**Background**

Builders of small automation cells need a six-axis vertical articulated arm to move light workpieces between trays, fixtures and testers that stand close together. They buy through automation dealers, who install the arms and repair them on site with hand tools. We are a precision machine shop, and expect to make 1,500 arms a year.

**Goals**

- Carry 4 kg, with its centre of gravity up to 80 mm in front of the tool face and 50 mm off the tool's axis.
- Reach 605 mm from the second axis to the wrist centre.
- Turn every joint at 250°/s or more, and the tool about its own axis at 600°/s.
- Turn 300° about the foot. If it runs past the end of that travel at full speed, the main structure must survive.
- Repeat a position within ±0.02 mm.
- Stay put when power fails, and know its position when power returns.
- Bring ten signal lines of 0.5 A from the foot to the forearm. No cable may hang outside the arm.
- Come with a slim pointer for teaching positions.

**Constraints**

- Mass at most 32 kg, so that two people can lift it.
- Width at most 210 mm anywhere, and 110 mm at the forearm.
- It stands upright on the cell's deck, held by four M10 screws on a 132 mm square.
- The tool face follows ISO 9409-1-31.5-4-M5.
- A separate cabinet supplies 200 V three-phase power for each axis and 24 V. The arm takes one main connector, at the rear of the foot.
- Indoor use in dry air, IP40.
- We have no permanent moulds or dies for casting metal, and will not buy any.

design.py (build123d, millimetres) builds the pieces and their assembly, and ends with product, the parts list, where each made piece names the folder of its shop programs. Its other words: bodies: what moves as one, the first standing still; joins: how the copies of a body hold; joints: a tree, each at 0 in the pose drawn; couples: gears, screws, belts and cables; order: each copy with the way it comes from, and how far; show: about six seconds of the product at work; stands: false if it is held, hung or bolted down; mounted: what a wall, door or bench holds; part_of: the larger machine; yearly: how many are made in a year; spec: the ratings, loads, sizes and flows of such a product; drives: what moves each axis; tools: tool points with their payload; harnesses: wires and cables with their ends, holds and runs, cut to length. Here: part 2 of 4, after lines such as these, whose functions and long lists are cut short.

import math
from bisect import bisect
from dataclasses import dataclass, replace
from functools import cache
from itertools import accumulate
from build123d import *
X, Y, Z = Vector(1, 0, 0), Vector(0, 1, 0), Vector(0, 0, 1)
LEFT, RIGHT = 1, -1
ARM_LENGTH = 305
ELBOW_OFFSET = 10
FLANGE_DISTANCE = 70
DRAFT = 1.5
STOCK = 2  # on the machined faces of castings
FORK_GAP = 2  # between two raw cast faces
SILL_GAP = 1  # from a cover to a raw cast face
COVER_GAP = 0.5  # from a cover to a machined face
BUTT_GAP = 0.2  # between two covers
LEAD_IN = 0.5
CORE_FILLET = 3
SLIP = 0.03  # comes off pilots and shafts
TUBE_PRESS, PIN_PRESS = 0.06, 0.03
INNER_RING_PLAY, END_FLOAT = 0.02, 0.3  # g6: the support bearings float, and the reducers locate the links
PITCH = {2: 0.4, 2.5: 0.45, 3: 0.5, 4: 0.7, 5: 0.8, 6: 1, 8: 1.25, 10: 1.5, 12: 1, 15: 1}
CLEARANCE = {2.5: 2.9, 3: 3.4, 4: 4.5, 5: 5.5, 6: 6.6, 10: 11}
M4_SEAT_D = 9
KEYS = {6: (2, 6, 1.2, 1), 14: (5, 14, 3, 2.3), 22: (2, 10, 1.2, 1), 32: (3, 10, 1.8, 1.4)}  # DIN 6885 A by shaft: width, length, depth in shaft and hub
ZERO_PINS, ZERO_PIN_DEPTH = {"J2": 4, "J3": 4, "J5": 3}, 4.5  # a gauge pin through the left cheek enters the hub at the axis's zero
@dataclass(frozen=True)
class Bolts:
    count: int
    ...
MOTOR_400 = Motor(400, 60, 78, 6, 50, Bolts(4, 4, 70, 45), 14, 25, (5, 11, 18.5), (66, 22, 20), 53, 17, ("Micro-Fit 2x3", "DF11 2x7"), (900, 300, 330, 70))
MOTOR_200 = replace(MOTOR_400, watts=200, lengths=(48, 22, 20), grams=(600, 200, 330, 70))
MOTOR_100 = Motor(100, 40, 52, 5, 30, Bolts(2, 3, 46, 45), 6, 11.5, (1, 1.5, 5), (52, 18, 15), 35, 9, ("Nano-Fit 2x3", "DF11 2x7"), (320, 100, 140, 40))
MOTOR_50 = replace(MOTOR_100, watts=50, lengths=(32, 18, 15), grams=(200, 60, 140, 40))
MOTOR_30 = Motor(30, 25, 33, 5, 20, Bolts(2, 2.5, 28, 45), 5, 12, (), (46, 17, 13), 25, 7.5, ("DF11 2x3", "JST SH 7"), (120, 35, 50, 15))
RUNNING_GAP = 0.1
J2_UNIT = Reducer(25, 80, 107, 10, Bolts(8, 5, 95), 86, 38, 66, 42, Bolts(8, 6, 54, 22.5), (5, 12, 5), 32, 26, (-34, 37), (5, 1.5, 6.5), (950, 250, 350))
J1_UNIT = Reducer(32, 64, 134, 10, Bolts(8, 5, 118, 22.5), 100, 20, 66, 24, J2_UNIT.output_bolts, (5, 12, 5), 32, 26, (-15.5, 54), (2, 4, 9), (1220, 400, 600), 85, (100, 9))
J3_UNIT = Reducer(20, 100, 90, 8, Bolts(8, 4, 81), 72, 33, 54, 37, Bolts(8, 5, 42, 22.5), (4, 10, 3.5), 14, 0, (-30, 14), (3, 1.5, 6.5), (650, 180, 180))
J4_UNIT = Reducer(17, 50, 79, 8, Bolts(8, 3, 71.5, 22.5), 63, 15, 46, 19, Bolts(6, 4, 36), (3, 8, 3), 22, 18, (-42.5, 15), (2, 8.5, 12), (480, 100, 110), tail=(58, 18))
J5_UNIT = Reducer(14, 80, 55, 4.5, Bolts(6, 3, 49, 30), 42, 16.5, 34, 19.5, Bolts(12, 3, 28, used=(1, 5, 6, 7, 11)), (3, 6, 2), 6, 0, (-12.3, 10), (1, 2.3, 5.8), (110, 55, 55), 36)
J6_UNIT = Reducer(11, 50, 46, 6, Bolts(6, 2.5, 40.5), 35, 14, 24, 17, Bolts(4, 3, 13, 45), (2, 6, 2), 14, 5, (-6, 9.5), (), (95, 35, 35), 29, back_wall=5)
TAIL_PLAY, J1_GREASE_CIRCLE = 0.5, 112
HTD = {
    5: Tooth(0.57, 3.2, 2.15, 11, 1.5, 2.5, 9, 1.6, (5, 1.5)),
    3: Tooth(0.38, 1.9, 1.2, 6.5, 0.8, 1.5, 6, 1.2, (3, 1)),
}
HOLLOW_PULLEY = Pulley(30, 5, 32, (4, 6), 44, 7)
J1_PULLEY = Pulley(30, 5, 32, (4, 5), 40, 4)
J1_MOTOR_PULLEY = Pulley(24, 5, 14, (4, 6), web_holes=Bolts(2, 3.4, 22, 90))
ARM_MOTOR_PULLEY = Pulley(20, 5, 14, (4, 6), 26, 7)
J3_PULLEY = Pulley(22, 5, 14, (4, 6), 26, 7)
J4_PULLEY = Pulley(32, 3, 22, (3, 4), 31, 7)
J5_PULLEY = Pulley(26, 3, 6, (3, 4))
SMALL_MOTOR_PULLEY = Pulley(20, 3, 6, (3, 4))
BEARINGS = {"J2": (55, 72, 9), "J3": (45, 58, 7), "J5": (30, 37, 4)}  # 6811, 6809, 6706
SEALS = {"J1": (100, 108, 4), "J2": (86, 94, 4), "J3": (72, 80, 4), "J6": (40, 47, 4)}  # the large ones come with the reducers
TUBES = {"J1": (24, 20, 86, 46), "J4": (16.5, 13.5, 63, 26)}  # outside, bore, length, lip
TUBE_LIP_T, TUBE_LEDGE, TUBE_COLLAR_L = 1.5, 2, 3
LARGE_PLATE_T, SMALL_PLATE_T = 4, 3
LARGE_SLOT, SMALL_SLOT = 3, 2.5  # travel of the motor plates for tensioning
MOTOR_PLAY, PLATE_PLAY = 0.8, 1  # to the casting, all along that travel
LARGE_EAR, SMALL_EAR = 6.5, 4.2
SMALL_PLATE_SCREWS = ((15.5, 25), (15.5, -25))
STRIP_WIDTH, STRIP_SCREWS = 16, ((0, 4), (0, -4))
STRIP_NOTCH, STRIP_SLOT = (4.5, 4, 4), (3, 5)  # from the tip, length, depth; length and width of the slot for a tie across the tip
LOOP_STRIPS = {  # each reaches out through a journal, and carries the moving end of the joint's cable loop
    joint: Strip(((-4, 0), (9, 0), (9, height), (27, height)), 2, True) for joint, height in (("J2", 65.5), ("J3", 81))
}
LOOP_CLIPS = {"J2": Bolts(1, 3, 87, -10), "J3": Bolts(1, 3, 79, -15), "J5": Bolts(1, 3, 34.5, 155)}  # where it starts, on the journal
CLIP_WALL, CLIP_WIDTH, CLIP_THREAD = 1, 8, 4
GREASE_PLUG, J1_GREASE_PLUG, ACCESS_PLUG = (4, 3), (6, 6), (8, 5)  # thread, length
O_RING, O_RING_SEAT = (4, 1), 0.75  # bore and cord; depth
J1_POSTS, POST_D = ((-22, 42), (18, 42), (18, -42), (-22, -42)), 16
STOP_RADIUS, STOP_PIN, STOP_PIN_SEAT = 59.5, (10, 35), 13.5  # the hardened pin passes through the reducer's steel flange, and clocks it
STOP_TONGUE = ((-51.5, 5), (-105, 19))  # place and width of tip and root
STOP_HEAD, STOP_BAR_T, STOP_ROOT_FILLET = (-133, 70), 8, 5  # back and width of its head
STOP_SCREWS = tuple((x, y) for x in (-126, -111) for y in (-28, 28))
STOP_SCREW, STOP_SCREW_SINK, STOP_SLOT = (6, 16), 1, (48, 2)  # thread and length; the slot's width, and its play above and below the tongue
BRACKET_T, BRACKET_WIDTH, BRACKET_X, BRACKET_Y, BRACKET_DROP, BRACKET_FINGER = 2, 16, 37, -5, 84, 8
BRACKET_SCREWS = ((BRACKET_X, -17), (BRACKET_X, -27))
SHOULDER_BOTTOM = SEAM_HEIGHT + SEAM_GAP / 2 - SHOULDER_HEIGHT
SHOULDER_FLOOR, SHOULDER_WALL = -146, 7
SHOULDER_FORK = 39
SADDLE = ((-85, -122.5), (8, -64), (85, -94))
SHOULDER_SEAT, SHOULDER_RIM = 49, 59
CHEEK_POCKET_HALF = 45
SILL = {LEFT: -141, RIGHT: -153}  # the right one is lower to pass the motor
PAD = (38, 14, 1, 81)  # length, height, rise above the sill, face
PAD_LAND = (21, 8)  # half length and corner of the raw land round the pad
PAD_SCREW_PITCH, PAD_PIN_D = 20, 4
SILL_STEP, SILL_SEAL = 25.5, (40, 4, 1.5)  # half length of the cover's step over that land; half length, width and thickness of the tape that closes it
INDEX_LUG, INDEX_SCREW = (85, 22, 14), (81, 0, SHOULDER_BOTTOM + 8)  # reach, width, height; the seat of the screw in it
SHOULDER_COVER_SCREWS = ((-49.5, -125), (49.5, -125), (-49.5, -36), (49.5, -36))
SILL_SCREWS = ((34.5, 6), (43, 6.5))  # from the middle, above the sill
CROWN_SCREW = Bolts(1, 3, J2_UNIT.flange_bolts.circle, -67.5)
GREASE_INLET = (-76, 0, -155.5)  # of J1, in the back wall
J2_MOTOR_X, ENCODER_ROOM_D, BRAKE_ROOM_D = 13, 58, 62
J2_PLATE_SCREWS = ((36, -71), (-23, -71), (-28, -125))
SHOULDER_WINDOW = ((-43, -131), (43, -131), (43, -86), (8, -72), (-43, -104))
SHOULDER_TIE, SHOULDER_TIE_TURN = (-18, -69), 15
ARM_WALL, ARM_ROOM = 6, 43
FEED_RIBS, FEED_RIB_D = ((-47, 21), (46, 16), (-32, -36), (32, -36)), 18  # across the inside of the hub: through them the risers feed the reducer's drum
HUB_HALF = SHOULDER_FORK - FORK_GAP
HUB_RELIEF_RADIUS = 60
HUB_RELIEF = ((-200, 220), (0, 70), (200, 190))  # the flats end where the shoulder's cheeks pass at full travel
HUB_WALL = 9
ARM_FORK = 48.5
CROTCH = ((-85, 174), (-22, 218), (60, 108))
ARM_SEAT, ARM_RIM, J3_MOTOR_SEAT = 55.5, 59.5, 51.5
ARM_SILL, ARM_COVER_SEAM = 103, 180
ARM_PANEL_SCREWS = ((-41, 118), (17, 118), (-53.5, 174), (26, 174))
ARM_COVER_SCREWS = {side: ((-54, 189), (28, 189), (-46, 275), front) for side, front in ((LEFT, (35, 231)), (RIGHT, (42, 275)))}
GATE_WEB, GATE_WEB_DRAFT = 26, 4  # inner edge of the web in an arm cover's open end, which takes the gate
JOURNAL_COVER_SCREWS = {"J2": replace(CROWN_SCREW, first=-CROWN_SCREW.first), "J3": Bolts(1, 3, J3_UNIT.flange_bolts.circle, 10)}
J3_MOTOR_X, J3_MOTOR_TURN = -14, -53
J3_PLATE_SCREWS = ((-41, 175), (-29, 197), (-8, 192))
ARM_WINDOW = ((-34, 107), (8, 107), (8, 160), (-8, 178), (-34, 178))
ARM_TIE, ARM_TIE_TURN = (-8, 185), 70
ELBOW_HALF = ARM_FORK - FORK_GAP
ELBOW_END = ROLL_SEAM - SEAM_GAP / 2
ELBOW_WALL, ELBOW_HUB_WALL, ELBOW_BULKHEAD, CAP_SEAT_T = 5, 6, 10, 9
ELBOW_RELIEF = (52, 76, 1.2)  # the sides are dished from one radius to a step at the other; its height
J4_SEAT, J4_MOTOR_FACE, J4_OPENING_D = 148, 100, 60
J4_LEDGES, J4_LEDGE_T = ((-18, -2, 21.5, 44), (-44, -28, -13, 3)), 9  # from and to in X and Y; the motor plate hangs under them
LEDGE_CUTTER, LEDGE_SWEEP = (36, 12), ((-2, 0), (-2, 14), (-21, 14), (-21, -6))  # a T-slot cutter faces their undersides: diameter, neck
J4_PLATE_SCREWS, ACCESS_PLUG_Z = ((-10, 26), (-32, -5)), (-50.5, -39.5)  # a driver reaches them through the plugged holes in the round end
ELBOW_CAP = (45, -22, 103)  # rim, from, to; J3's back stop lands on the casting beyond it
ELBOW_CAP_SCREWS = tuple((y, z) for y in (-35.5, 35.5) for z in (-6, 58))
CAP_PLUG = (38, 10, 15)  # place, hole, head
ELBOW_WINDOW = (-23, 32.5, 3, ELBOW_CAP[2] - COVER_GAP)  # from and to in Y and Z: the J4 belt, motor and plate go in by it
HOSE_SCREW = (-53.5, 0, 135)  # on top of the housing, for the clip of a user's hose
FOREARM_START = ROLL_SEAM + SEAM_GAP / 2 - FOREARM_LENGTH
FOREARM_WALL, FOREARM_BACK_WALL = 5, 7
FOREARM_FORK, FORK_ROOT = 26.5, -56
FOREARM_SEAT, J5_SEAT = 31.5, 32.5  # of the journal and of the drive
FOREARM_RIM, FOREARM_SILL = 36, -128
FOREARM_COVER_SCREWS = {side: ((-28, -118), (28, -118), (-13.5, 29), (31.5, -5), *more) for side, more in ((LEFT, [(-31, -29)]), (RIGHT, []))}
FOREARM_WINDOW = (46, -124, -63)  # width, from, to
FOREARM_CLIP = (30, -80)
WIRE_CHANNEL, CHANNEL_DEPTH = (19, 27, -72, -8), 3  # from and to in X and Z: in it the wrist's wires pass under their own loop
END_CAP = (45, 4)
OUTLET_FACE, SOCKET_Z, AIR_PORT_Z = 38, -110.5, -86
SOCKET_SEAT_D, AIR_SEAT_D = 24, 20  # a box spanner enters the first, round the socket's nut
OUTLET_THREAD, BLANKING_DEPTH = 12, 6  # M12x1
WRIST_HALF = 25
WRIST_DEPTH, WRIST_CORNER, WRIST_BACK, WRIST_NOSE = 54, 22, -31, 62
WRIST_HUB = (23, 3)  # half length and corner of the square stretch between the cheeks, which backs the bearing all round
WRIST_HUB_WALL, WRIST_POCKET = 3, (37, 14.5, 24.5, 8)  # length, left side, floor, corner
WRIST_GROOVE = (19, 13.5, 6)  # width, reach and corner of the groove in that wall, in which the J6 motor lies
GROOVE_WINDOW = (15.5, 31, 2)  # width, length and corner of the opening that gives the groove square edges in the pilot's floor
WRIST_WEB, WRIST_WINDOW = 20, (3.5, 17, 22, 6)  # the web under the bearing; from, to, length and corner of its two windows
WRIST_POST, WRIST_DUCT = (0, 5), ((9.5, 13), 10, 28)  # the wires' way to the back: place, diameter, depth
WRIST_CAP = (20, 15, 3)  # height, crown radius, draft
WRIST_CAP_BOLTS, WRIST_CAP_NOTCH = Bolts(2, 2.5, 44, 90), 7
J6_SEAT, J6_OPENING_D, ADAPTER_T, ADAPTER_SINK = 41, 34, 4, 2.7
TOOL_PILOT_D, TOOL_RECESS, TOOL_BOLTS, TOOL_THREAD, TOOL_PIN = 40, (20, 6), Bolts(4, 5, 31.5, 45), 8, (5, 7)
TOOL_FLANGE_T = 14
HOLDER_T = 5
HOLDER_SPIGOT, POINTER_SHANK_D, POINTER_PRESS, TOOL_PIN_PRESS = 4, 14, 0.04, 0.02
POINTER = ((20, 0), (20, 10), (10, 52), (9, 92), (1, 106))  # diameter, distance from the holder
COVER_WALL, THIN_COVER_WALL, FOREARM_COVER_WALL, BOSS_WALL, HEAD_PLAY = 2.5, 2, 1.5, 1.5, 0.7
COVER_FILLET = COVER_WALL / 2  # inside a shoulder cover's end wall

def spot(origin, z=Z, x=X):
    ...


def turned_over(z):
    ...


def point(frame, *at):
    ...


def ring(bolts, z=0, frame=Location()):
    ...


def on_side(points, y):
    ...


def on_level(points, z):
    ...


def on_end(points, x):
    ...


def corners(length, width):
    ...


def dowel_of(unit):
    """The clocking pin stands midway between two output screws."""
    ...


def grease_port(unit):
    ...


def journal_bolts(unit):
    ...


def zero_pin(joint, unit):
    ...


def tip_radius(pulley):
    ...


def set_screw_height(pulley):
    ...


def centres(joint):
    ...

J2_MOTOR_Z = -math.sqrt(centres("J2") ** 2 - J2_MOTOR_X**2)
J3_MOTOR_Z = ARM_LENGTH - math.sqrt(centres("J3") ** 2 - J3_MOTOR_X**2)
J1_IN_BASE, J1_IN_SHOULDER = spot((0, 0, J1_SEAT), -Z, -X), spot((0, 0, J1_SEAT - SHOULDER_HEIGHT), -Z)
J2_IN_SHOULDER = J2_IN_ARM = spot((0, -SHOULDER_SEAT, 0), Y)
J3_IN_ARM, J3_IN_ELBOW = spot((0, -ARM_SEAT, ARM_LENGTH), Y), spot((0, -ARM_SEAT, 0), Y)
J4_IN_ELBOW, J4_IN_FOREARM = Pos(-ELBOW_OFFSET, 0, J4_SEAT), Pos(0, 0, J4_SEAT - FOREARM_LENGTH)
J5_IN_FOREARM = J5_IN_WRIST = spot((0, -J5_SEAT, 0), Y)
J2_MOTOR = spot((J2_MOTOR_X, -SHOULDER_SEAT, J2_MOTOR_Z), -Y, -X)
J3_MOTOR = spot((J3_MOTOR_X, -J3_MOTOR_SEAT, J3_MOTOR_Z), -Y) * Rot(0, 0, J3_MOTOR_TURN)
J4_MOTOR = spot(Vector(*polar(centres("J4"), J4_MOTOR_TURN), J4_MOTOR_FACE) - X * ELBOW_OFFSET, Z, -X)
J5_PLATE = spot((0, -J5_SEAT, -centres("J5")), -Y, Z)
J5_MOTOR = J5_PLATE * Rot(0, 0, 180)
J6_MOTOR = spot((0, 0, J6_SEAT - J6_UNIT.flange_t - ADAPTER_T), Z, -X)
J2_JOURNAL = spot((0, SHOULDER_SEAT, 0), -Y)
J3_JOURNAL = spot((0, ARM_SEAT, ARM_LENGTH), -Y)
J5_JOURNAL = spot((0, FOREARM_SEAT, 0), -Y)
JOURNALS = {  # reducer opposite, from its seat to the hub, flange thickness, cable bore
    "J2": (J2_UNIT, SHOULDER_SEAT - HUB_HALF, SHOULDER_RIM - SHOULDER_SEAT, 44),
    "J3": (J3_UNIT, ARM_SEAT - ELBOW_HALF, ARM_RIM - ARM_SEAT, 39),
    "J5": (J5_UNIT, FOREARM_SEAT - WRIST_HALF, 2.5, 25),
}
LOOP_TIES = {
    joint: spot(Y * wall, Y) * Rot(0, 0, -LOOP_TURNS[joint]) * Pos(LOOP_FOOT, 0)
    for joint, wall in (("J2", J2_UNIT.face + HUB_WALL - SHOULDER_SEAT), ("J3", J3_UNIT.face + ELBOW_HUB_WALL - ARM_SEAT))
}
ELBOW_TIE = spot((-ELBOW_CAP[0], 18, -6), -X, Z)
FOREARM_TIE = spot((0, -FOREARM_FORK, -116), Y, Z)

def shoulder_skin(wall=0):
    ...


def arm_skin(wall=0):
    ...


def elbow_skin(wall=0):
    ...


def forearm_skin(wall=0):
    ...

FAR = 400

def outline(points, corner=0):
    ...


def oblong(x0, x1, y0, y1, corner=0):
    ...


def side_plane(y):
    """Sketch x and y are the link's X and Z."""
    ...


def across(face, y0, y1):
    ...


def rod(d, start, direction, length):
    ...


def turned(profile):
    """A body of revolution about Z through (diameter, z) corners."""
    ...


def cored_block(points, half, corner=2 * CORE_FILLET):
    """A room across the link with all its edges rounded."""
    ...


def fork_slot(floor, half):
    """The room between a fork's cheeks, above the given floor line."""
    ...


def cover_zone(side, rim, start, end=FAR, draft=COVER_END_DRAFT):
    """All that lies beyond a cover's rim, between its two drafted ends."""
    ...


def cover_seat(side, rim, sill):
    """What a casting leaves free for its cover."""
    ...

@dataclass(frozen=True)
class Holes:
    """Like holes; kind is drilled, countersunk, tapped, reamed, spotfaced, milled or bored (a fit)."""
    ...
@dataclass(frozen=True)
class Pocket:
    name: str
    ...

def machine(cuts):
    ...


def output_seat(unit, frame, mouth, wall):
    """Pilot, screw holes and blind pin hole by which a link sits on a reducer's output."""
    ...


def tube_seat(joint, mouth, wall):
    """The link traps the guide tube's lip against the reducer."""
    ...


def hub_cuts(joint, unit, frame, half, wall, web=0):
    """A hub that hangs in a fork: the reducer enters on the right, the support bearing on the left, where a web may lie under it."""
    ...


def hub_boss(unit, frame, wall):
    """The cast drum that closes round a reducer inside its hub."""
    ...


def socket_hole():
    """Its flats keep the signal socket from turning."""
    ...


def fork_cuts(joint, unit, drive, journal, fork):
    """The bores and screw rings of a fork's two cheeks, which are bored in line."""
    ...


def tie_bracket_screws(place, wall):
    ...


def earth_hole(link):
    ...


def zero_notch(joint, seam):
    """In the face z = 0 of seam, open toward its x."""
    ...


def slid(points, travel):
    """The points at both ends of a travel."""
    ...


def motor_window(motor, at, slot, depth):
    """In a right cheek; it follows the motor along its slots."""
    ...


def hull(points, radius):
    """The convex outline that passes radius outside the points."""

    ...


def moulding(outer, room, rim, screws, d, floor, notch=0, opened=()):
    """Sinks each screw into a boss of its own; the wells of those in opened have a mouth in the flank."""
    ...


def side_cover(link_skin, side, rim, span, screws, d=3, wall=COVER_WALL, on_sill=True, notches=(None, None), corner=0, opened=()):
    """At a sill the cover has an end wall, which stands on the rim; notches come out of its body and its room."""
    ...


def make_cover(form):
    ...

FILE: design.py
# ================================================================ shoulder


def shoulder_pad(side, stock):
    """The boss for the transport fixture at the foot of each cheek."""
    length, height, rise, face = PAD
    root = Plane((0, side * SHOULDER_RIM, SILL[side] + rise), x_dir=X, z_dir=Y * side)
    return Solid.extrude_taper(root * oblong(-length / 2, length / 2, -height / 2, height / 2, height / 2 - 1), Y * side * (face + stock - SHOULDER_RIM), DRAFT)


def above_pad(side):
    return SILL[side] + PAD[2] + PAD[1] / 2 + 0.5


def pad_screws(side):
    return on_side([(x, SILL[side] + PAD[2]) for x in (-PAD_SCREW_PITCH / 2, PAD_SCREW_PITCH / 2)], side * PAD[3])


def shoulder_blank(stock=0):
    (reach, width, height), (land, corner) = INDEX_LUG, PAD_LAND
    with BuildPart() as blank:
        add(shoulder_skin())
        with BuildSketch(Plane.XY.offset(SHOULDER_BOTTOM - 6)):
            with Locations((reach - width / 2, 0)):
                Circle(width / 2 + 2)
        with BuildSketch(Plane.XY.offset(SHOULDER_BOTTOM + height)):
            with Locations((reach - width / 2, 0)):
                Circle(width / 2 - 4)
        loft()
        split(bisect_by=Plane.XY.offset(SHOULDER_BOTTOM - 2 * stock))
        for side in (LEFT, RIGHT):
            add(cover_seat(side, SHOULDER_RIM + STOCK, SILL[side]), mode=Mode.SUBTRACT)
            with BuildSketch(side_plane(side * (SHOULDER_RIM + stock))):
                add(oblong(-FAR, FAR, above_pad(side), FAR))
                for end in (1, -1):
                    add(oblong(end * land, end * FAR, SILL[side], 0, corner))
            extrude(amount=FAR, dir=Y * side, mode=Mode.SUBTRACT)
            add(shoulder_pad(side, stock))
    return blank.part


def shoulder_slot():
    return fork_slot(SADDLE, SHOULDER_FORK)


def shoulder_room():
    roof = [(x, z - SHOULDER_WALL) for x, z in SADDLE]
    tunnel = [*roof, (roof[-1][0], SHOULDER_FLOOR), (roof[0][0], SHOULDER_FLOOR)]
    with BuildPart() as room:
        add(shoulder_skin(SHOULDER_WALL))
        add(cored_block(tunnel, SHOULDER_FORK), mode=Mode.INTERSECT)
        add(rod(ENCODER_ROOM_D, (J2_MOTOR_X, 0, J2_MOTOR_Z), Y, SHOULDER_RIM + STOCK + 1))
        add(rod(BRAKE_ROOM_D, (J2_MOTOR_X, 0, J2_MOTOR_Z), Y, SHOULDER_FORK + FORK_GAP))
    return room.part


def shoulder_cuts():
    back, cheek_t = -J1_UNIT.flange_t, SHOULDER_SEAT - SHOULDER_FORK
    flange, tail, inlet = point(J1_IN_SHOULDER, 0, 0, back), point(J1_IN_SHOULDER, 0, 0, J1_UNIT.back), Vector(GREASE_INLET)
    (port,), (plug_d, plug_l) = ring(grease_port(J1_UNIT), back, J1_IN_SHOULDER), J1_GREASE_PLUG
    cuts = [
        Holes("reducer pilot", "bored", [Z * SHOULDER_BOTTOM], Z, J1_UNIT.flange_d + RUNNING_GAP, flange.Z - SHOULDER_BOTTOM),
        Holes("reducer room", "milled", [flange], Z, J1_UNIT.tail[0] + 2 * TAIL_PLAY, J1_UNIT.tail[1] + TAIL_PLAY),
        *tube_seat("J1", tail, SHOULDER_FLOOR - tail.Z),
        Holes("O-ring seat", "spotfaced", [port], Z, O_RING[0] + 2 * O_RING[1], O_RING_SEAT),
        Holes("grease port", "drilled", [port], Z, O_RING[0] - 1, inlet.Z - port.Z),
        Holes("grease plug seat", "spotfaced", [inlet - X * 2 * STOCK], X, 2 * plug_d, 2 * STOCK),
        Holes("grease plug", "tapped", [inlet], X, plug_d, plug_l + 1),
        Holes("grease passage", "spotfaced", [inlet], X, plug_d - PITCH[plug_d], port.X - inlet.X + O_RING[0] / 2),
        Holes("J1 screws", "tapped", ring(J1_UNIT.flange_bolts, back, J1_IN_SHOULDER), Z, J1_UNIT.flange_bolts.d, SHOULDER_FLOOR - flange.Z, True),
        Holes("stop pin", "reamed", [flange + X * STOP_RADIUS], Z, STOP_PIN[0] - PIN_PRESS, SHOULDER_FLOOR - flange.Z, True),
        Holes("index screw seat", "spotfaced", [Vector(INDEX_SCREW) + X * 2 * STOCK], -X, M4_SEAT_D, 2 * STOCK),
        Holes("index screw", "tapped", [Vector(INDEX_SCREW)], -X, 4, 11.5),
        zero_notch("J1", turned_over(SHOULDER_BOTTOM)),
    ]
    for side in (LEFT, RIGHT):
        with BuildSketch(mode=Mode.PRIVATE) as cheek:
            Circle(J2_UNIT.flange_d / 2 + 0.5)
            add(oblong(-CHEEK_POCKET_HALF, CHEEK_POCKET_HALF, above_pad(side) + 0.5, 0, 9))
        cuts += [
            Pocket("cheek pocket", side_plane(side * SHOULDER_RIM) * cheek.sketch.face(), -Y * side, SHOULDER_RIM - SHOULDER_SEAT),
            Holes("cover screws", "tapped", on_side(shoulder_rim_screws(side), side * SHOULDER_RIM), -Y * side, 3, 7),
            Holes("fixture screws", "tapped", pad_screws(side), -Y * side, 6, 12),
            Holes("fixture pin", "reamed", on_side([(0, SILL[side] + PAD[2])], side * PAD[3]), -Y * side, PAD_PIN_D, 2 * PAD_PIN_D),
        ]
    return cuts + [
        *fork_cuts("J2", J2_UNIT, J2_IN_SHOULDER, J2_JOURNAL, SHOULDER_FORK),
        motor_window(MOTOR_400, J2_MOTOR, LARGE_SLOT, cheek_t),
        Holes("motor plate screws", "tapped", on_side(J2_PLATE_SCREWS, -SHOULDER_SEAT), Y, 4, cheek_t, True),
        Pocket("harness window", side_plane(SHOULDER_SEAT) * outline(SHOULDER_WINDOW, 9), -Y, cheek_t, True),
        Holes("tie mount screw", "tapped", on_side([SHOULDER_TIE], SHOULDER_SEAT), -Y, 3, 5.5),
        earth_hole("shoulder"),
    ]


def make_shoulder():
    with BuildPart() as shoulder:
        add(shoulder_blank())
        add(shoulder_slot(), mode=Mode.SUBTRACT)
        add(shoulder_room(), mode=Mode.SUBTRACT)
        machine(shoulder_cuts())
    return shoulder.part


def sill_place(side):
    """On the rim, at the middle of the sill; y points up the cheek."""
    return spot((0, side * SHOULDER_RIM, SILL[side]), Y * side, -X * side)


def pad_notch(gap):
    length, height, rise, _ = PAD
    with BuildPart(mode=Mode.PRIVATE) as notch:
        with BuildSketch(Plane.XY.offset(-1)), Locations((0, rise - height / 2)):
            RectangleRounded(length + 2 * gap, 2 * (height + gap), height / 2 - 1 + gap)
        extrude(amount=40, taper=-1)
    return notch.part


def shoulder_cover_form(side):
    step = Solid.extrude_taper(oblong(-SILL_STEP, SILL_STEP, -PAD[1], PAD[1]), Z * (STOCK + SILL_GAP), DRAFT)
    notches = [sill_place(side) * pad_notch(SILL_GAP + wall) for wall in (0, COVER_WALL)]
    form = side_cover(shoulder_skin, side, SHOULDER_RIM, [SILL[side] + SILL_GAP], shoulder_cover_screws(side), notches=notches, corner=COVER_FILLET)
    return replace(form, room=form.room.fuse(form.outer & sill_place(side) * step))


def shoulder_rim_screws(side):
    return [*SHOULDER_COVER_SCREWS, *((end * x, SILL[side] + rise) for x, rise in SILL_SCREWS for end in (1, -1))]


def shoulder_cover_screws(side):
    return [*shoulder_rim_screws(side), *((at.X, at.Z) for at in ring(CROWN_SCREW, 0, J2_IN_SHOULDER))]


def make_sill_seal():
    """Sponge tape along the sill and over the pad, as thick as it is before the cover's end wall squeezes it."""
    half, width, t = SILL_SEAL
    length, height, rise, _ = PAD
    with BuildPart() as seal:
        with BuildSketch(Plane.XY.offset(STOCK + RUNNING_GAP)):
            Rectangle(2 * half, 2 * t)
            with Locations((0, rise)):
                RectangleRounded(length + 2 * t, height + 2 * t, height / 2 - 1 + t)
                RectangleRounded(length - 2 * RUNNING_GAP, height - 2 * RUNNING_GAP, height / 2 - 1, mode=Mode.SUBTRACT)
            add(oblong(-half, half, -RUNNING_GAP / 2, FAR), mode=Mode.INTERSECT)
        extrude(amount=width)
    return seal.part


def make_left_shoulder_cover():
    return make_cover(shoulder_cover_form(LEFT))


def make_right_shoulder_cover():
    return make_cover(shoulder_cover_form(RIGHT))


# ================================================================ upper arm


def hub_relief(side, half, rise=0):
    flat = outline([*HUB_RELIEF, (HUB_RELIEF[-1][0], -FAR), (HUB_RELIEF[0][0], -FAR)], HUB_RELIEF_RADIUS)
    return Solid.extrude(side_plane(side * half) * Pos(0, rise) * flat, Vector(0, side * 45, 25))


def upper_arm_blank(stock=0):
    with BuildPart() as blank:
        add(arm_skin())
        for side in (LEFT, RIGHT):
            add(hub_relief(side, HUB_HALF), mode=Mode.SUBTRACT)
            add(cover_seat(side, ARM_RIM + stock, ARM_SILL), mode=Mode.SUBTRACT)
    return blank.part


def upper_arm_slot():
    return fork_slot(CROTCH, ARM_FORK)


def upper_arm_room():
    roof = [(x, z - 1.5 * ARM_WALL) for x, z in CROTCH]
    with BuildPart() as room:
        add(arm_skin(ARM_WALL))
        add(cored_block([*roof, (roof[-1][0], -FAR), (roof[0][0], -FAR)], ARM_ROOM), mode=Mode.INTERSECT)
        add(hub_relief(LEFT, HUB_HALF - BEARINGS["J2"][2] - 2, 2), mode=Mode.SUBTRACT)
        add(hub_relief(RIGHT, HUB_HALF - ARM_WALL, 5), mode=Mode.SUBTRACT)
        add(hub_boss(J2_UNIT, J2_IN_ARM, HUB_WALL), mode=Mode.SUBTRACT)
        add([rod(FEED_RIB_D, at, Y, 2 * ARM_RIM) for at in on_side(FEED_RIBS, -ARM_RIM)], mode=Mode.SUBTRACT)
    return room.part


def j3_plate_corners():
    return large_plate_corners((J3_MOTOR_X, J3_MOTOR_Z), J3_MOTOR_TURN, J3_PLATE_SCREWS)


def upper_arm_cuts():
    cuts = hub_cuts("J2", J2_UNIT, J2_IN_ARM, HUB_HALF, HUB_WALL)
    for side in (LEFT, RIGHT):
        cuts += [
            Holes("flange seat", "milled", [Vector(0, side * ARM_RIM, ARM_LENGTH)], -Y * side, J3_UNIT.flange_d + 1, ARM_RIM - ARM_SEAT),
            Holes("cover screws", "tapped", on_side(ARM_PANEL_SCREWS + ARM_COVER_SCREWS[side], side * ARM_RIM), -Y * side, 3, 7),
        ]
    return cuts + [
        *fork_cuts("J3", J3_UNIT, J3_IN_ARM, J3_JOURNAL, ARM_FORK),
        Pocket("motor plate seat", side_plane(-ARM_RIM) * hull(slid(j3_plate_corners(), Y * LARGE_SLOT), LARGE_EAR + PLATE_PLAY), Y, ARM_RIM - J3_MOTOR_SEAT),
        motor_window(MOTOR_200, J3_MOTOR, LARGE_SLOT, J3_MOTOR_SEAT - ARM_ROOM + CORE_FILLET),
        Holes("motor plate screws", "tapped", on_side(J3_PLATE_SCREWS, -J3_MOTOR_SEAT), Y, 4, J3_MOTOR_SEAT - ARM_ROOM, True),
        Pocket("harness window", side_plane(ARM_RIM) * outline(ARM_WINDOW, 9), -Y, ARM_RIM - ARM_ROOM, True),
        Holes("tie mount screw", "tapped", on_side([ARM_TIE], ARM_RIM), -Y, 3, 7),
        tie_bracket_screws(LOOP_TIES["J2"], HUB_WALL),
        earth_hole("upper arm"),
    ]


def make_upper_arm():
    with BuildPart() as arm:
        add(upper_arm_blank())
        add(upper_arm_slot(), mode=Mode.SUBTRACT)
        add(upper_arm_room(), mode=Mode.SUBTRACT)
        machine(upper_arm_cuts())
    return arm.part


def arm_cover_form(side):
    in_journal = [(at.X, at.Z) for at in ring(JOURNAL_COVER_SCREWS["J3"], 0, J3_JOURNAL) if side == LEFT]
    screws, start = [*ARM_COVER_SCREWS[side], *in_journal], ARM_COVER_SEAM + BUTT_GAP / 2
    form = side_cover(arm_skin, side, ARM_RIM, [start], screws, on_sill=False, opened=screws)
    with BuildPart(mode=Mode.PRIVATE) as web:
        with BuildSketch(side_plane(side * ARM_RIM)):
            add(oblong(GATE_WEB, FAR, 0, start + BOSS_WALL))
        extrude(amount=-side * 40, taper=-GATE_WEB_DRAFT)
    return replace(form, room=form.room.cut(web.part))


def arm_panel_form(side):
    return side_cover(arm_skin, side, ARM_RIM, [ARM_SILL + SILL_GAP, ARM_COVER_SEAM - BUTT_GAP / 2], ARM_PANEL_SCREWS, opened=ARM_PANEL_SCREWS[2:])


def make_left_arm_cover():
    return make_cover(arm_cover_form(LEFT))


def make_right_arm_cover():
    return make_cover(arm_cover_form(RIGHT))


def make_left_arm_panel():
    return make_cover(arm_panel_form(LEFT))


def make_right_arm_panel():
    return make_cover(arm_panel_form(RIGHT))


# ================================================================ elbow housing


def elbow_blank(stock=0):
    (rim, start, end), (hub, step, height) = ELBOW_CAP, ELBOW_RELIEF
    dish = turned([(2 * hub, RUNNING_GAP), (2 * (step - height), -height), (2 * (step + height), height), (2 * hub, height)])
    with BuildPart() as blank:
        add(elbow_skin())
        add(across(oblong(-FAR, FAR, -FAR, ELBOW_END + 2 * stock), -ELBOW_HALF, ELBOW_HALF), mode=Mode.INTERSECT)
        add([spot(Y * side * ELBOW_HALF, Y * side, -Z) * dish for side in (LEFT, RIGHT)], mode=Mode.SUBTRACT)
        if not stock:
            add(across(oblong(-FAR, -rim, start, end), -FAR, FAR), mode=Mode.SUBTRACT)
    return blank.part


def access_plugs():
    return [Vector(*at, z) for at, z in zip(J4_PLATE_SCREWS, ACCESS_PLUG_Z)]


def elbow_room():
    inside, (plug_d, plug_l) = ELBOW_HALF - ELBOW_WALL - 1, ACCESS_PLUG
    bulkhead, under_cap = J4_SEAT - J4_UNIT.flange_t - ELBOW_BULKHEAD, CAP_SEAT_T - ELBOW_CAP[0]
    rib, plate = ELBOW_CAP[2] + CAP_SEAT_T, J4_MOTOR_FACE + SMALL_PLATE_T
    profile = [(under_cap, -FAR), (FAR, -FAR), (FAR, bulkhead), (-FAR, bulkhead), (-FAR, rib), (under_cap, rib)]
    _, bearing_d, bearing_w = BEARINGS["J3"]
    with BuildPart() as room:
        add(elbow_skin(ELBOW_WALL))
        add(cored_block(profile, inside), mode=Mode.INTERSECT)
        add(hub_boss(J3_UNIT, J3_IN_ELBOW, ELBOW_HUB_WALL), mode=Mode.SUBTRACT)
        add(spot(Y * (ELBOW_HALF - bearing_w - 3), Y, -X) * turned([(0, 0), (bearing_d + 12, 0), (bearing_d + 28, 8), (0, 8)]), mode=Mode.SUBTRACT)
        add(rod(3 * ZERO_PINS["J3"], *ring(zero_pin("J3", J3_UNIT), 2 * ZERO_PIN_DEPTH, spot(Y * ELBOW_HALF, -Y)), Y, FAR), mode=Mode.SUBTRACT)
        add([across(oblong(x0, x1, plate - STOCK, plate + J4_LEDGE_T, 1.5), y0, y1) for x0, x1, y0, y1 in J4_LEDGES], mode=Mode.SUBTRACT)
        add([rod(plug_d + 2 * CORE_FILLET, at + Z * (plug_l + 1), -Z, FAR) for at in access_plugs()], mode=Mode.SUBTRACT)
    return room.part


def elbow_cuts():
    back, rim = J4_SEAT - J4_UNIT.flange_t, ELBOW_CAP[0]
    window, (plug_d, plug_l) = oblong(*ELBOW_WINDOW, 7), ACCESS_PLUG
    return [
        *hub_cuts("J3", J3_UNIT, J3_IN_ELBOW, ELBOW_HALF, ELBOW_HUB_WALL),
        tie_bracket_screws(LOOP_TIES["J3"], ELBOW_HUB_WALL),
        Holes("J4 reducer seat", "bored", [Vector(-ELBOW_OFFSET, 0, ELBOW_END)], -Z, J4_UNIT.flange_d, ELBOW_END - back),
        zero_notch("J4", spot((-ELBOW_OFFSET, 0, ELBOW_END), Z, Y)),
        Holes("pulley opening", "milled", [Vector(-ELBOW_OFFSET, 0, back)], -Z, J4_OPENING_D, ELBOW_BULKHEAD, True),
        Holes("J4 screws", "tapped", ring(J4_UNIT.flange_bolts, -J4_UNIT.flange_t, J4_IN_ELBOW), -Z, 3, ELBOW_BULKHEAD, True),
        Holes("motor plate screws", "tapped", on_level(J4_PLATE_SCREWS, J4_MOTOR_FACE + SMALL_PLATE_T + J4_LEDGE_T), -Z, 3, J4_LEDGE_T, True),
        Holes("driver holes", "tapped", [at - Z * plug_d for at in access_plugs()], Z, plug_d, plug_d + plug_l + 1, True),
        Pocket("hand hole", Plane.YZ.offset(-rim) * window, X, CAP_SEAT_T, True),
        Holes("cap screws", "tapped", on_end(ELBOW_CAP_SCREWS, -rim), X, 3, 5),
        Holes("elbow tie screws", "tapped", [point(ELBOW_TIE, *at) for at in STRIP_SCREWS], X, 3, 6),
        Holes("hose screw seat", "spotfaced", [Vector(HOSE_SCREW) - X * STOCK], X, M4_SEAT_D, STOCK),
        Holes("hose screw", "tapped", [Vector(HOSE_SCREW)], X, 4, 8),
        earth_hole("elbow"),
    ]


def ledge_faces():
    """The undersides of the ledges, as far as the J4 motor plate slides."""
    return Pocket("ledge faces", Pos(0, 0, J4_MOTOR_FACE) * hull(LEDGE_SWEEP, LEDGE_CUTTER[0] / 2), Z, SMALL_PLATE_T)


def make_elbow_housing():
    with BuildPart() as elbow:
        add(elbow_blank())
        add(elbow_room(), mode=Mode.SUBTRACT)
        machine([*elbow_cuts(), ledge_faces()])
    return elbow.part


def elbow_cap_form():
    rim, start, end = ELBOW_CAP
    zone = cover_zone(LEFT, rim, start + COVER_GAP, end - COVER_GAP).rotate(Axis.Z, 90)
    zone = zone.cut(rod(CAP_PLUG[1], Z * CAP_PLUG[0], -X, FAR))
    plane = Plane(-X * rim, x_dir=Y, z_dir=-X)
    return moulding(elbow_skin() & zone, elbow_skin(THIN_COVER_WALL) & zone, plane, on_end(ELBOW_CAP_SCREWS, -rim), 3, THIN_COVER_WALL)


def make_elbow_cap():
    return make_cover(elbow_cap_form())


# ================================================================ forearm


def forearm_blank(stock=0):
    with BuildPart() as blank:
        add(forearm_skin())
        split(bisect_by=Plane.XY.offset(FOREARM_START - 2 * stock))
        for side in (LEFT, RIGHT):
            add(cover_seat(side, FOREARM_RIM + stock, FOREARM_SILL), mode=Mode.SUBTRACT)
    return blank.part


def forearm_slot():
    return fork_slot(((-60, FORK_ROOT), (60, FORK_ROOT)), FOREARM_FORK)


def forearm_room():
    start, end = J4_IN_FOREARM.position.Z + J4_UNIT.face + FOREARM_BACK_WALL + STOCK, FORK_ROOT - FOREARM_WALL
    half = OUTLET_FACE - FOREARM_WALL
    return cored_block([(-half, start), (half, start), (half, end), (-half, end)], FOREARM_FORK)

def forearm_cuts():
    cheek, output = J5_SEAT - FOREARM_FORK, J4_IN_FOREARM.position.Z + J4_UNIT.face
    (width, start, end), plate_seat = FOREARM_WINDOW, hull(slid(small_plate_corners(), X * SMALL_SLOT), SMALL_EAR + PLATE_PLAY)
    cuts = [
        *output_seat(J4_UNIT, J4_IN_FOREARM, FOREARM_START - J4_IN_FOREARM.position.Z, FOREARM_BACK_WALL + STOCK),
        *tube_seat("J4", Z * output, FOREARM_BACK_WALL + STOCK),
        Holes("screw access", "spotfaced", [Z * FORK_ROOT], -Z, END_CAP[0] - 1, FORK_ROOT - output - FOREARM_BACK_WALL),
        Holes("end cap seat", "bored", [Z * FORK_ROOT], -Z, *END_CAP, lead=0),
        zero_notch("J4", spot(Z * FOREARM_START, -Z, Y)),
    ]
    for side, seat in ((LEFT, FOREARM_SEAT), (RIGHT, J5_SEAT)):
        cuts += [
            Holes("flange seat", "milled", [Y * side * FOREARM_RIM], -Y * side, J5_UNIT.flange_d + 1, FOREARM_RIM - seat),
            Holes("cover screws", "tapped", on_side(FOREARM_COVER_SCREWS[side], side * FOREARM_RIM), -Y * side, 2.5, 5.5),
        ]
    return cuts + [
        *fork_cuts("J5", J5_UNIT, J5_IN_FOREARM, J5_JOURNAL, FOREARM_FORK),
        Pocket("motor plate seat", J5_PLATE * Pos(0, 0, FOREARM_RIM - J5_SEAT) * plate_seat, Y, FOREARM_RIM - J5_SEAT),
        motor_window(MOTOR_50, J5_MOTOR, SMALL_SLOT, cheek),
        Holes("motor plate screws", "tapped", [point(J5_PLATE, *at) for at in SMALL_PLATE_SCREWS], Y, 3, cheek, True),
        tie_bracket_screws(FOREARM_TIE, FOREARM_RIM - FOREARM_FORK),
        Pocket("wire channel", side_plane(FOREARM_RIM) * oblong(*WIRE_CHANNEL, 3.5), -Y, CHANNEL_DEPTH),
        Holes("clip screw", "tapped", on_side([FOREARM_CLIP], FOREARM_RIM), -Y, 3, 5.5),
        earth_hole("forearm"),
        Pocket("harness window", side_plane(FOREARM_RIM) * oblong(-width / 2, width / 2, start, end, 7), -Y, FOREARM_RIM - FOREARM_FORK, True),
        Holes("socket seat", "spotfaced", on_end([(0, SOCKET_Z)], -OUTLET_FACE - 5), X, SOCKET_SEAT_D, 5),
        Holes("air port seat", "spotfaced", on_end([(0, AIR_PORT_Z)], -OUTLET_FACE - 5), X, AIR_SEAT_D, 5),
        Pocket("socket hole", spot((-OUTLET_FACE, 0, SOCKET_Z), -X, Z) * socket_hole(), X, FOREARM_WALL, True),
        Holes("air port", "tapped", [Vector(-OUTLET_FACE, 0, AIR_PORT_Z)], X, OUTLET_THREAD, FOREARM_WALL, True),
    ]


def make_forearm():
    with BuildPart() as forearm:
        add(forearm_blank())
        add(forearm_slot(), mode=Mode.SUBTRACT)
        add(forearm_room(), mode=Mode.SUBTRACT)
        machine(forearm_cuts())
    return forearm.part


def forearm_cover_form(side):
    return side_cover(forearm_skin, side, FOREARM_RIM, [FOREARM_SILL + SILL_GAP], FOREARM_COVER_SCREWS[side], 2.5, FOREARM_COVER_WALL)


def make_left_forearm_cover():
    return make_cover(forearm_cover_form(LEFT))


def make_right_forearm_cover():
    return make_cover(forearm_cover_form(RIGHT))


# ================================================================ wrist and tool


def wrist_outline(inset=0, corner=WRIST_CORNER):
    return oblong(inset - WRIST_DEPTH / 2, WRIST_DEPTH / 2 - inset, inset - WRIST_HALF, WRIST_HALF - inset, corner - inset)


def wrist_cuts():
    length, left, floor, corner = WRIST_POCKET
    (width, reach, round_off), (near, far, span, end) = WRIST_GROOVE, WRIST_WINDOW
    right, adapter = J5_UNIT.face + WRIST_HUB_WALL - J5_SEAT, J6_MOTOR.position.Z
    shoulder, opening = WRIST_HALF - BEARINGS["J5"][2], oblong(*(end * size / 2 for size in GROOVE_WINDOW[:2] for end in (-1, 1)), GROOVE_WINDOW[2])
    windows = [side_plane(shoulder) * oblong(side * near, side * far, -span / 2, span / 2, end) for side in (1, -1)]
    return [
        Pocket("motor pocket", Pos(0, 0, WRIST_BACK) * oblong(-length / 2, length / 2, right + 0.5, left, corner), Z, floor - WRIST_BACK),
        Pocket("motor groove", Pos(0, 0, WRIST_BACK) * oblong(-width / 2, width / 2, -reach, 1, round_off), Z, floor - WRIST_BACK),
        Holes("cable duct", "spotfaced", on_level(WRIST_DUCT[:1], WRIST_BACK), Z, *WRIST_DUCT[1:]),
        Holes("cap screws", "tapped", ring(WRIST_CAP_BOLTS, WRIST_BACK), Z, WRIST_CAP_BOLTS.d, 5.5),
        Holes("J6 reducer seat", "bored", [Z * WRIST_NOSE], -Z, J6_UNIT.flange_d, WRIST_NOSE - adapter, lead=0),
        Holes("seal seat", "bored", [Z * WRIST_NOSE], -Z, *SEALS["J6"][1:], lead=0.3),
        Holes("motor opening", "milled", [Z * adapter], -Z, J6_OPENING_D, adapter - floor, True),
        Holes("J6 screws", "tapped", ring(J6_UNIT.flange_bolts, adapter), -Z, J6_UNIT.flange_bolts.d, 7),
        *hub_cuts("J5", J5_UNIT, J5_IN_WRIST, WRIST_HALF, WRIST_HUB_WALL, WRIST_WEB),
        Pocket("groove window", side_plane(right - WRIST_HUB_WALL) * opening, Y, WRIST_HUB_WALL / 2),
        *(Pocket("screw window", window, -Y, shoulder - right) for window in windows),
        Holes("clip post", "tapped", on_side([WRIST_POST], WRIST_WEB), -Y, 3, WRIST_WEB - left, True),
        zero_notch("J6", Pos(0, 0, WRIST_NOSE)),
        earth_hole("wrist"),
    ]


def make_wrist_housing():
    with BuildPart() as wrist:
        extrude(Pos(0, 0, WRIST_BACK) * wrist_outline(), WRIST_NOSE - WRIST_BACK)
        extrude(wrist_outline(corner=WRIST_HUB[1]), WRIST_HUB[0], both=True)
        machine(wrist_cuts())
    return wrist.part


def wrist_cap_form():
    height, crown, draft = WRIST_CAP
    rim = Plane(Z * WRIST_BACK, x_dir=X, z_dir=-Z)

    def dome(inset):
        with BuildPart(mode=Mode.PRIVATE) as body:
            extrude(rim * wrist_outline(inset), height - inset, taper=draft)
            fillet(body.edges().group_by(Axis.Z)[0], crown - inset)
        return body.part

    return moulding(dome(0), dome(THIN_COVER_WALL), rim, ring(WRIST_CAP_BOLTS, WRIST_BACK), WRIST_CAP_BOLTS.d, THIN_COVER_WALL, WRIST_CAP_NOTCH)


def make_wrist_cap():
    return make_cover(wrist_cap_form())


def tool_flange_cuts():
    """The tool face is z = 0."""
    bolts, output = J6_UNIT.output_bolts, J6_SEAT + J6_UNIT.face - FLANGE_DISTANCE
    return [
        Holes("tool screws", "tapped", ring(TOOL_BOLTS), -Z, TOOL_BOLTS.d, TOOL_THREAD),
        Holes("tool pin", "reamed", [X * TOOL_BOLTS.circle / 2], -Z, *TOOL_PIN),
        Holes("output screws", "drilled", ring(bolts, -TOOL_RECESS[1]), -Z, CLEARANCE[bolts.d], -TOOL_RECESS[1] - output, True),
        Holes("counterbores", "spotfaced", ring(bolts, -TOOL_RECESS[1]), -Z, 6, bolts.d),
        Holes("output pin", "reamed", ring(dowel_of(J6_UNIT), output), Z, J6_UNIT.dowel[0], J6_UNIT.dowel[2]),  # the smallest reamer: the pin's m6 gives the press
    ]


def tool_flange_profile():
    (recess_d, recess), d, c = TOOL_RECESS, TOOL_PILOT_D, LEAD_IN
    back, output, pilot = -TOOL_FLANGE_T, J6_SEAT + J6_UNIT.face - FLANGE_DISTANCE, J6_UNIT.output_d
    return [
        (0, output), (pilot, output), (pilot, back + c), (pilot + 2 * c, back), (d - 2 * c, back), (d, back + 2 * c),
        (d, -c), (d - 2 * c, 0), (recess_d + 2 * c, 0), (recess_d, -c), (recess_d, -recess), (0, -recess),
    ]


def make_turned(profile, cuts=()):
    with BuildPart() as piece:
        with BuildSketch(Plane.XZ):
            add(outline([(d / 2, z) for d, z in profile]))
        revolve(axis=Axis.Z)
        machine(cuts)
    return piece.part


def make_tool_flange():
    return make_turned(tool_flange_profile(), tool_flange_cuts())


def pointer_holder_profile():
    """The spigot is turned under size by what the pointer's shank swells it."""
    spigot, bore, c = TOOL_RECESS[0] - SLIP - POINTER_PRESS, POINTER_SHANK_D, LEAD_IN
    return [
        (bore, -HOLDER_SPIGOT), (spigot - 2 * c, -HOLDER_SPIGOT), (spigot, c - HOLDER_SPIGOT), (spigot, 0), (TOOL_PILOT_D, 0),
        (TOOL_PILOT_D, HOLDER_T - c), (TOOL_PILOT_D - 2 * c, HOLDER_T), (bore + 2 * c, HOLDER_T), (bore, HOLDER_T - c),
    ]


def pointer_holder_cuts():
    return [
        Holes("screw holes", "drilled", ring(TOOL_BOLTS, HOLDER_T), -Z, CLEARANCE[TOOL_BOLTS.d], HOLDER_T, True),
        Holes("pin hole", "reamed", [Vector(TOOL_BOLTS.circle / 2, 0, HOLDER_T)], -Z, TOOL_PIN[0] - TOOL_PIN_PRESS, HOLDER_T, True),
    ]


def make_pointer_holder():
    return make_turned(pointer_holder_profile(), pointer_holder_cuts())


def pointer_profile():
    shank, end = POINTER_SHANK_D + POINTER_PRESS, 1 - HOLDER_T - HOLDER_SPIGOT
    return [(0, end), (shank - LEAD_IN, end), (shank, end + 2 * LEAD_IN), (shank, 0), *POINTER, (0, POINTER[-1][1])]


def make_pointer():
    return make_turned(pointer_profile())


# ================================================================ journals, tubes, pulleys and plates


def journal_profile(joint):
    unit, reach, flange_t, bore = JOURNALS[joint]
    (ring_d, _, width), pilot, c = BEARINGS[joint], unit.barrel_d - SLIP, LEAD_IN
    seat, step, collar, mouth = ring_d - INNER_RING_PLAY, reach - FORK_GAP, ring_d + width / 2, flange_t / 2
    return [
        (bore + 2 * mouth, -flange_t), (unit.flange_d - 2 * c, -flange_t), (unit.flange_d, c - flange_t), (unit.flange_d, 0),
        (pilot, 0), (pilot, step - c), (pilot - 2 * c, step), (collar, step), (collar, reach - END_FLOAT), (seat, reach - END_FLOAT),
        (seat, reach + width - c), (seat - 2 * c, reach + width), (bore + 2 * c, reach + width), (bore, reach + width - c), (bore, mouth - flange_t),
    ]


def journal_cuts(joint):
    unit, _, flange_t, _ = JOURNALS[joint]
    cuts = [
        Holes("screw holes", "drilled", ring(journal_bolts(unit), -flange_t), Z, CLEARANCE[unit.flange_bolts.d], flange_t, True),
        Holes("zero pin", "drilled", ring(zero_pin(joint, unit), -flange_t), Z, CLEARANCE[ZERO_PINS[joint]], flange_t, True),
        Holes("clip screw", "tapped", ring(LOOP_CLIPS[joint], -flange_t), Z, 3, CLIP_THREAD, flange_t == CLIP_THREAD),
    ]
    if joint in JOURNAL_COVER_SCREWS:
        cuts.append(Holes("cover screw", "tapped", ring(JOURNAL_COVER_SCREWS[joint], -flange_t), Z, 3, flange_t, True))
    return cuts


def make_j2_journal():
    return make_turned(journal_profile("J2"), journal_cuts("J2"))


def make_j3_journal():
    return make_turned(journal_profile("J3"), journal_cuts("J3"))


def make_j5_journal():
    return make_turned(journal_profile("J5"), journal_cuts("J5"))


def tube_profile(joint, unit):
    """The lip lies below z = 0; the collar is pressed into the reducer, and the tube lines the fast hollow shaft."""
    (d, bore, length, lip), lip_t = TUBES[joint], TUBE_LIP_T
    collar = unit.shaft_d + RUNNING_GAP + TUBE_PRESS
    return [
        (bore + 2 * lip_t, -lip_t), (lip, -lip_t), (lip, 0), (collar, 0), (collar, TUBE_COLLAR_L - LEAD_IN), (collar - LEAD_IN, TUBE_COLLAR_L),
        (d, TUBE_COLLAR_L), (d, length), (bore + 2 * LEAD_IN, length), (bore, length - LEAD_IN), (bore, 0),
    ]


def make_j1_guide_tube():
    return make_turned(tube_profile("J1", J1_UNIT))


def make_j4_guide_tube():
    return make_turned(tube_profile("J4", J4_UNIT))


def adapter_profile():
    d, bore, c = J6_UNIT.flange_d - SLIP, MOTOR_30.pilot_d, 0.3
    return [(bore + 2 * c, 0), (d - 2 * c, 0), (d, c), (d, ADAPTER_T), (bore, ADAPTER_T), (bore, c)]


def adapter_cuts():
    motor_screws = ring(MOTOR_30.bolts, ADAPTER_T)
    return [
        Holes("reducer screws", "drilled", ring(J6_UNIT.flange_bolts, ADAPTER_T), -Z, CLEARANCE[J6_UNIT.flange_bolts.d], ADAPTER_T, True),
        Holes("motor screws", "drilled", motor_screws, -Z, CLEARANCE[MOTOR_30.bolts.d], ADAPTER_T, True),
        Holes("counterbores", "spotfaced", motor_screws, -Z, 5, ADAPTER_SINK),
    ]


def make_j6_motor_adapter():
    return make_turned(adapter_profile(), adapter_cuts())


def pulley_profile(pulley):
    """The blank, as wide as its rim."""
    tooth, c = HTD[pulley.pitch], 0.3
    rim_d, top = 2 * (tip_radius(pulley) + tooth.rim_h), tooth.width + tooth.rim_t
    hub = [(pulley.hub_d, top), (pulley.hub_d, top + pulley.hub_l)] if pulley.hub_l else []
    end = top + pulley.hub_l
    return [(pulley.bore, c), (pulley.bore + 2 * c, 0), (rim_d, 0), (rim_d, top), *hub, (pulley.bore + 2 * c, end), (pulley.bore, end - c)]


def pulley_cuts(pulley):
    tooth, outside = HTD[pulley.pitch], pulley.hub_d / 2 if pulley.screw_in_hub else tip_radius(pulley)
    grooves = Bolts(pulley.teeth, tooth.groove_d, 2 * (tip_radius(pulley) - tooth.depth) + tooth.groove_d)
    flares = Bolts(pulley.teeth, tooth.flare[0], 2 * (tip_radius(pulley) + tooth.flare[1]))
    web = Holes("web holes", "drilled", ring(pulley.web_holes), Z, pulley.web_holes.d, tooth.width + tooth.rim_t, True)
    return [
        Holes("tooth gaps", "spotfaced", ring(grooves), Z, grooves.d, tooth.width),
        Holes("flare the gaps", "milled", ring(flares), Z, flares.d, tooth.width),
        Holes("set screw", "tapped", [Vector(-outside, 0, set_screw_height(pulley))], X, pulley.set_screw[0], outside - pulley.bore / 2, True),
        *([web] if web.mouths else []),
    ]


def keyway(pulley):
    """Its width, and how far it reaches from the axis."""
    width, _, _, depth = KEYS[pulley.bore]
    return width, pulley.bore / 2 + depth


def make_pulley(pulley):
    tooth, (width, reach) = HTD[pulley.pitch], keyway(pulley)
    with BuildPart() as piece:
        add(turned(pulley_profile(pulley)))
        with BuildSketch():
            Circle(tip_radius(pulley) + 2 * tooth.rim_h)
            Circle(tip_radius(pulley), mode=Mode.SUBTRACT)
        extrude(amount=tooth.width, mode=Mode.SUBTRACT)
        machine(pulley_cuts(pulley))
        extrude(oblong(0, reach, -width / 2, width / 2), FAR, mode=Mode.SUBTRACT)
    return piece.part


def make_hollow_shaft_pulley():
    return make_pulley(HOLLOW_PULLEY)


def make_j1_pulley():
    return make_pulley(J1_PULLEY)


def make_j1_motor_pulley():
    return make_pulley(J1_MOTOR_PULLEY)


def make_arm_motor_pulley():
    return make_pulley(ARM_MOTOR_PULLEY)


def make_j3_pulley():
    return make_pulley(J3_PULLEY)


def make_j4_pulley():
    return make_pulley(J4_PULLEY)


def make_j5_pulley():
    return make_pulley(J5_PULLEY)


def make_small_motor_pulley():
    return make_pulley(SMALL_MOTOR_PULLEY)


def large_plate_corners(centre, turn, screws):
    motor_screws = ring(replace(MOTOR_400.bolts, circle=MOTOR_400.bolts.circle - 3), 0, Pos(*centre) * Rot(0, 0, turn))
    return [*map(tuple, motor_screws), *slid(screws, Y * LARGE_SLOT)]


def small_plate_corners(centre=Vector(), screws=SMALL_PLATE_SCREWS):
    side = MOTOR_100.frame - 2 * SMALL_EAR
    return [*((centre.X + x, centre.Y + y) for x, y in corners(side, side)), *slid(screws, X * SMALL_SLOT)]


@dataclass(frozen=True)
class Plate:
    blank: Face
    thickness: float
    taps: list


def motor_plate(face, thickness, motor, at, screws, travel, slot_angle):
    with BuildSketch(mode=Mode.PRIVATE) as blank:
        add(face)
        with Locations(at):
            Circle(motor.pilot_d / 2 + RUNNING_GAP, mode=Mode.SUBTRACT)
        with Locations(*screws):
            SlotCenterToCenter(travel, CLEARANCE[motor.bolts.d], rotation=slot_angle, mode=Mode.SUBTRACT)
    taps = Holes("motor screws", "tapped", ring(motor.bolts, thickness, at), -Z, motor.bolts.d, thickness, True)
    return Plate(blank.sketch.face(), thickness, [taps])


def j1_plate():
    at = Pos(-centres("J1"), 0)
    reach = [*map(tuple, ring(MOTOR_400.bolts, 0, at)), *((BRACKET_X, side * BRACKET_SCREWS[-1][1]) for side in (LEFT, RIGHT))]
    with BuildSketch(mode=Mode.PRIVATE) as face:
        add(hull(reach, LARGE_EAR))
        add(hull([(x + along * LARGE_SLOT, y) for x, y in J1_POSTS for along in (1, -1)], LARGE_EAR))
        Circle(J1_UNIT.shaft_d / 2 + LARGE_SLOT + 1, mode=Mode.SUBTRACT)
    plate = motor_plate(face.sketch.face(), LARGE_PLATE_T, MOTOR_400, at, J1_POSTS, LARGE_SLOT, 0)
    return replace(plate, taps=[*plate.taps, Holes("bracket screws", "tapped", on_level(BRACKET_SCREWS, LARGE_PLATE_T), -Z, 4, LARGE_PLATE_T, True)])


def j2_plate():
    face = hull(large_plate_corners((J2_MOTOR_X, J2_MOTOR_Z), 0, J2_PLATE_SCREWS), LARGE_EAR)
    return motor_plate(face, LARGE_PLATE_T, MOTOR_400, Pos(J2_MOTOR_X, J2_MOTOR_Z), J2_PLATE_SCREWS, LARGE_SLOT, 90)


def j3_plate():
    at = Pos(J3_MOTOR_X, J3_MOTOR_Z) * Rot(0, 0, J3_MOTOR_TURN)
    return motor_plate(hull(j3_plate_corners(), LARGE_EAR), LARGE_PLATE_T, MOTOR_200, at, J3_PLATE_SCREWS, LARGE_SLOT, 90)


def j4_plate():
    """Its second hole passes the wires on the J4 axis."""
    at, hole = J4_MOTOR.position, (TUBES["J4"][1] + SMALL_SLOT) / 2
    with BuildSketch(mode=Mode.PRIVATE) as face:
        add(hull([*small_plate_corners(at, J4_PLATE_SCREWS), (-ELBOW_OFFSET, -hole)], SMALL_EAR))
        with Locations((-ELBOW_OFFSET, 0)):
            Circle(hole, mode=Mode.SUBTRACT)
    return motor_plate(face.sketch.face(), SMALL_PLATE_T, MOTOR_100, Pos(at.X, at.Y), J4_PLATE_SCREWS, SMALL_SLOT, 0)


def small_plate():
    return motor_plate(hull(small_plate_corners(), SMALL_EAR), SMALL_PLATE_T, MOTOR_50, Pos(), SMALL_PLATE_SCREWS, SMALL_SLOT, 0)


def make_plate(plate):
    with BuildPart() as piece:
        extrude(plate.blank, plate.thickness)
        machine(plate.taps)
    return piece.part


def make_j1_motor_plate():
    return make_plate(j1_plate())


def make_j2_motor_plate():
    return make_plate(j2_plate())


def make_j3_motor_plate():
    return make_plate(j3_plate())


def make_j4_motor_plate():
    return make_plate(j4_plate())


def make_small_motor_plate():
    return make_plate(small_plate())


def stop_bar():
    (tip, tip_width), (root, root_width), (back, width) = *STOP_TONGUE, STOP_HEAD
    half = [(tip, tip_width / 2), (root, root_width / 2), (root, width / 2), (back, width / 2)]
    with BuildSketch(mode=Mode.PRIVATE) as blank:
        add(outline([*half, *((x, -y) for x, y in reversed(half))]))
        fillet(blank.vertices().sort_by_distance((root, 0))[:2], STOP_ROOT_FILLET)
    return Plate(blank.sketch.face(), STOP_BAR_T, [Holes("screws", "tapped", on_level(STOP_SCREWS, STOP_BAR_T), -Z, STOP_SCREW[0], STOP_BAR_T, True)])


def make_j1_stop_bar():
    return make_plate(stop_bar())


def make_cable_bracket():
    """Hangs from z = 0; its finger holds the harness on the J1 axis."""
    t, start, end = BRACKET_T, BRACKET_X - BRACKET_WIDTH / 2, BRACKET_SCREWS[-1][1] - BRACKET_WIDTH / 2
    with BuildPart() as bracket:
        with BuildSketch(Plane.YZ.offset(start)) as angle:
            Polygon((end, 0), (end, -t), (BRACKET_Y - t, -t), (BRACKET_Y - t, -BRACKET_DROP), (BRACKET_Y, -BRACKET_DROP), (BRACKET_Y, 0), align=None)
            fillet(angle.vertices().sort_by_distance((BRACKET_Y, 0))[0], 2 * t)
            fillet(angle.vertices().sort_by_distance((BRACKET_Y - t, -t))[0], t)
        extrude(amount=BRACKET_WIDTH)
        add(across(oblong(-BRACKET_WIDTH, start, -BRACKET_DROP, BRACKET_FINGER - BRACKET_DROP), BRACKET_Y - t, BRACKET_Y))
        with Locations(*BRACKET_SCREWS):
            Hole(CLEARANCE[4] / 2)
    return bracket.part


def tie_seat(strip):
    """Between the tie's two notches at the strip's tip: x runs along the strip, z through it."""
    before, tip = on_side(strip.face[-2:], 0)
    along = (tip - before).normalized()
    return spot(tip - along * STRIP_NOTCH[0], along.cross(Y), along)


def tie_notches(strip):
    """Their middles about the tie's seat, their length and their width."""
    from_tip, length, depth = STRIP_NOTCH
    if strip.crosswise:
        return [(end * from_tip, 0) for end in (1, -1)], *STRIP_SLOT
    return [(0, side * STRIP_WIDTH / 2) for side in (LEFT, RIGHT)], length, 2 * depth


def make_tie_bracket(strip):
    face = [Vector(at) for at in strip.face]
    normals = [Z.cross(b - a).normalized() * strip.t for a, b in zip(face, face[1:])]
    back = [at + a + b for at, a, b in zip(face, [Vector(), *normals], [*normals, Vector()])]
    notches, length, width = tie_notches(strip)
    with BuildPart() as bracket:
        with BuildSketch(Plane.XZ) as section:
            add(outline([(at.X, at.Y) for at in face + back[::-1]]))
            for k, (a, b) in enumerate(zip(normals, normals[1:]), 1):
                outer, inner = (face[k], back[k]) if a.cross(b).Z > 0 else (back[k], face[k])
                fillet(section.vertices().sort_by_distance(outer)[0], 2 * strip.t)
                fillet(section.vertices().sort_by_distance(inner)[0], strip.t)
        extrude(amount=STRIP_WIDTH / 2, both=True)
        with Locations(tie_seat(strip)), Locations(*notches):
            Box(length, width, 4 * strip.t, mode=Mode.SUBTRACT)
        with Locations(*STRIP_SCREWS):
            Hole(CLEARANCE[3] / 2, strip.t)
    return bracket.part


def make_j2_loop_bracket():
    return make_tie_bracket(LOOP_STRIPS["J2"])


def make_j3_loop_bracket():
    return make_tie_bracket(LOOP_STRIPS["J3"])
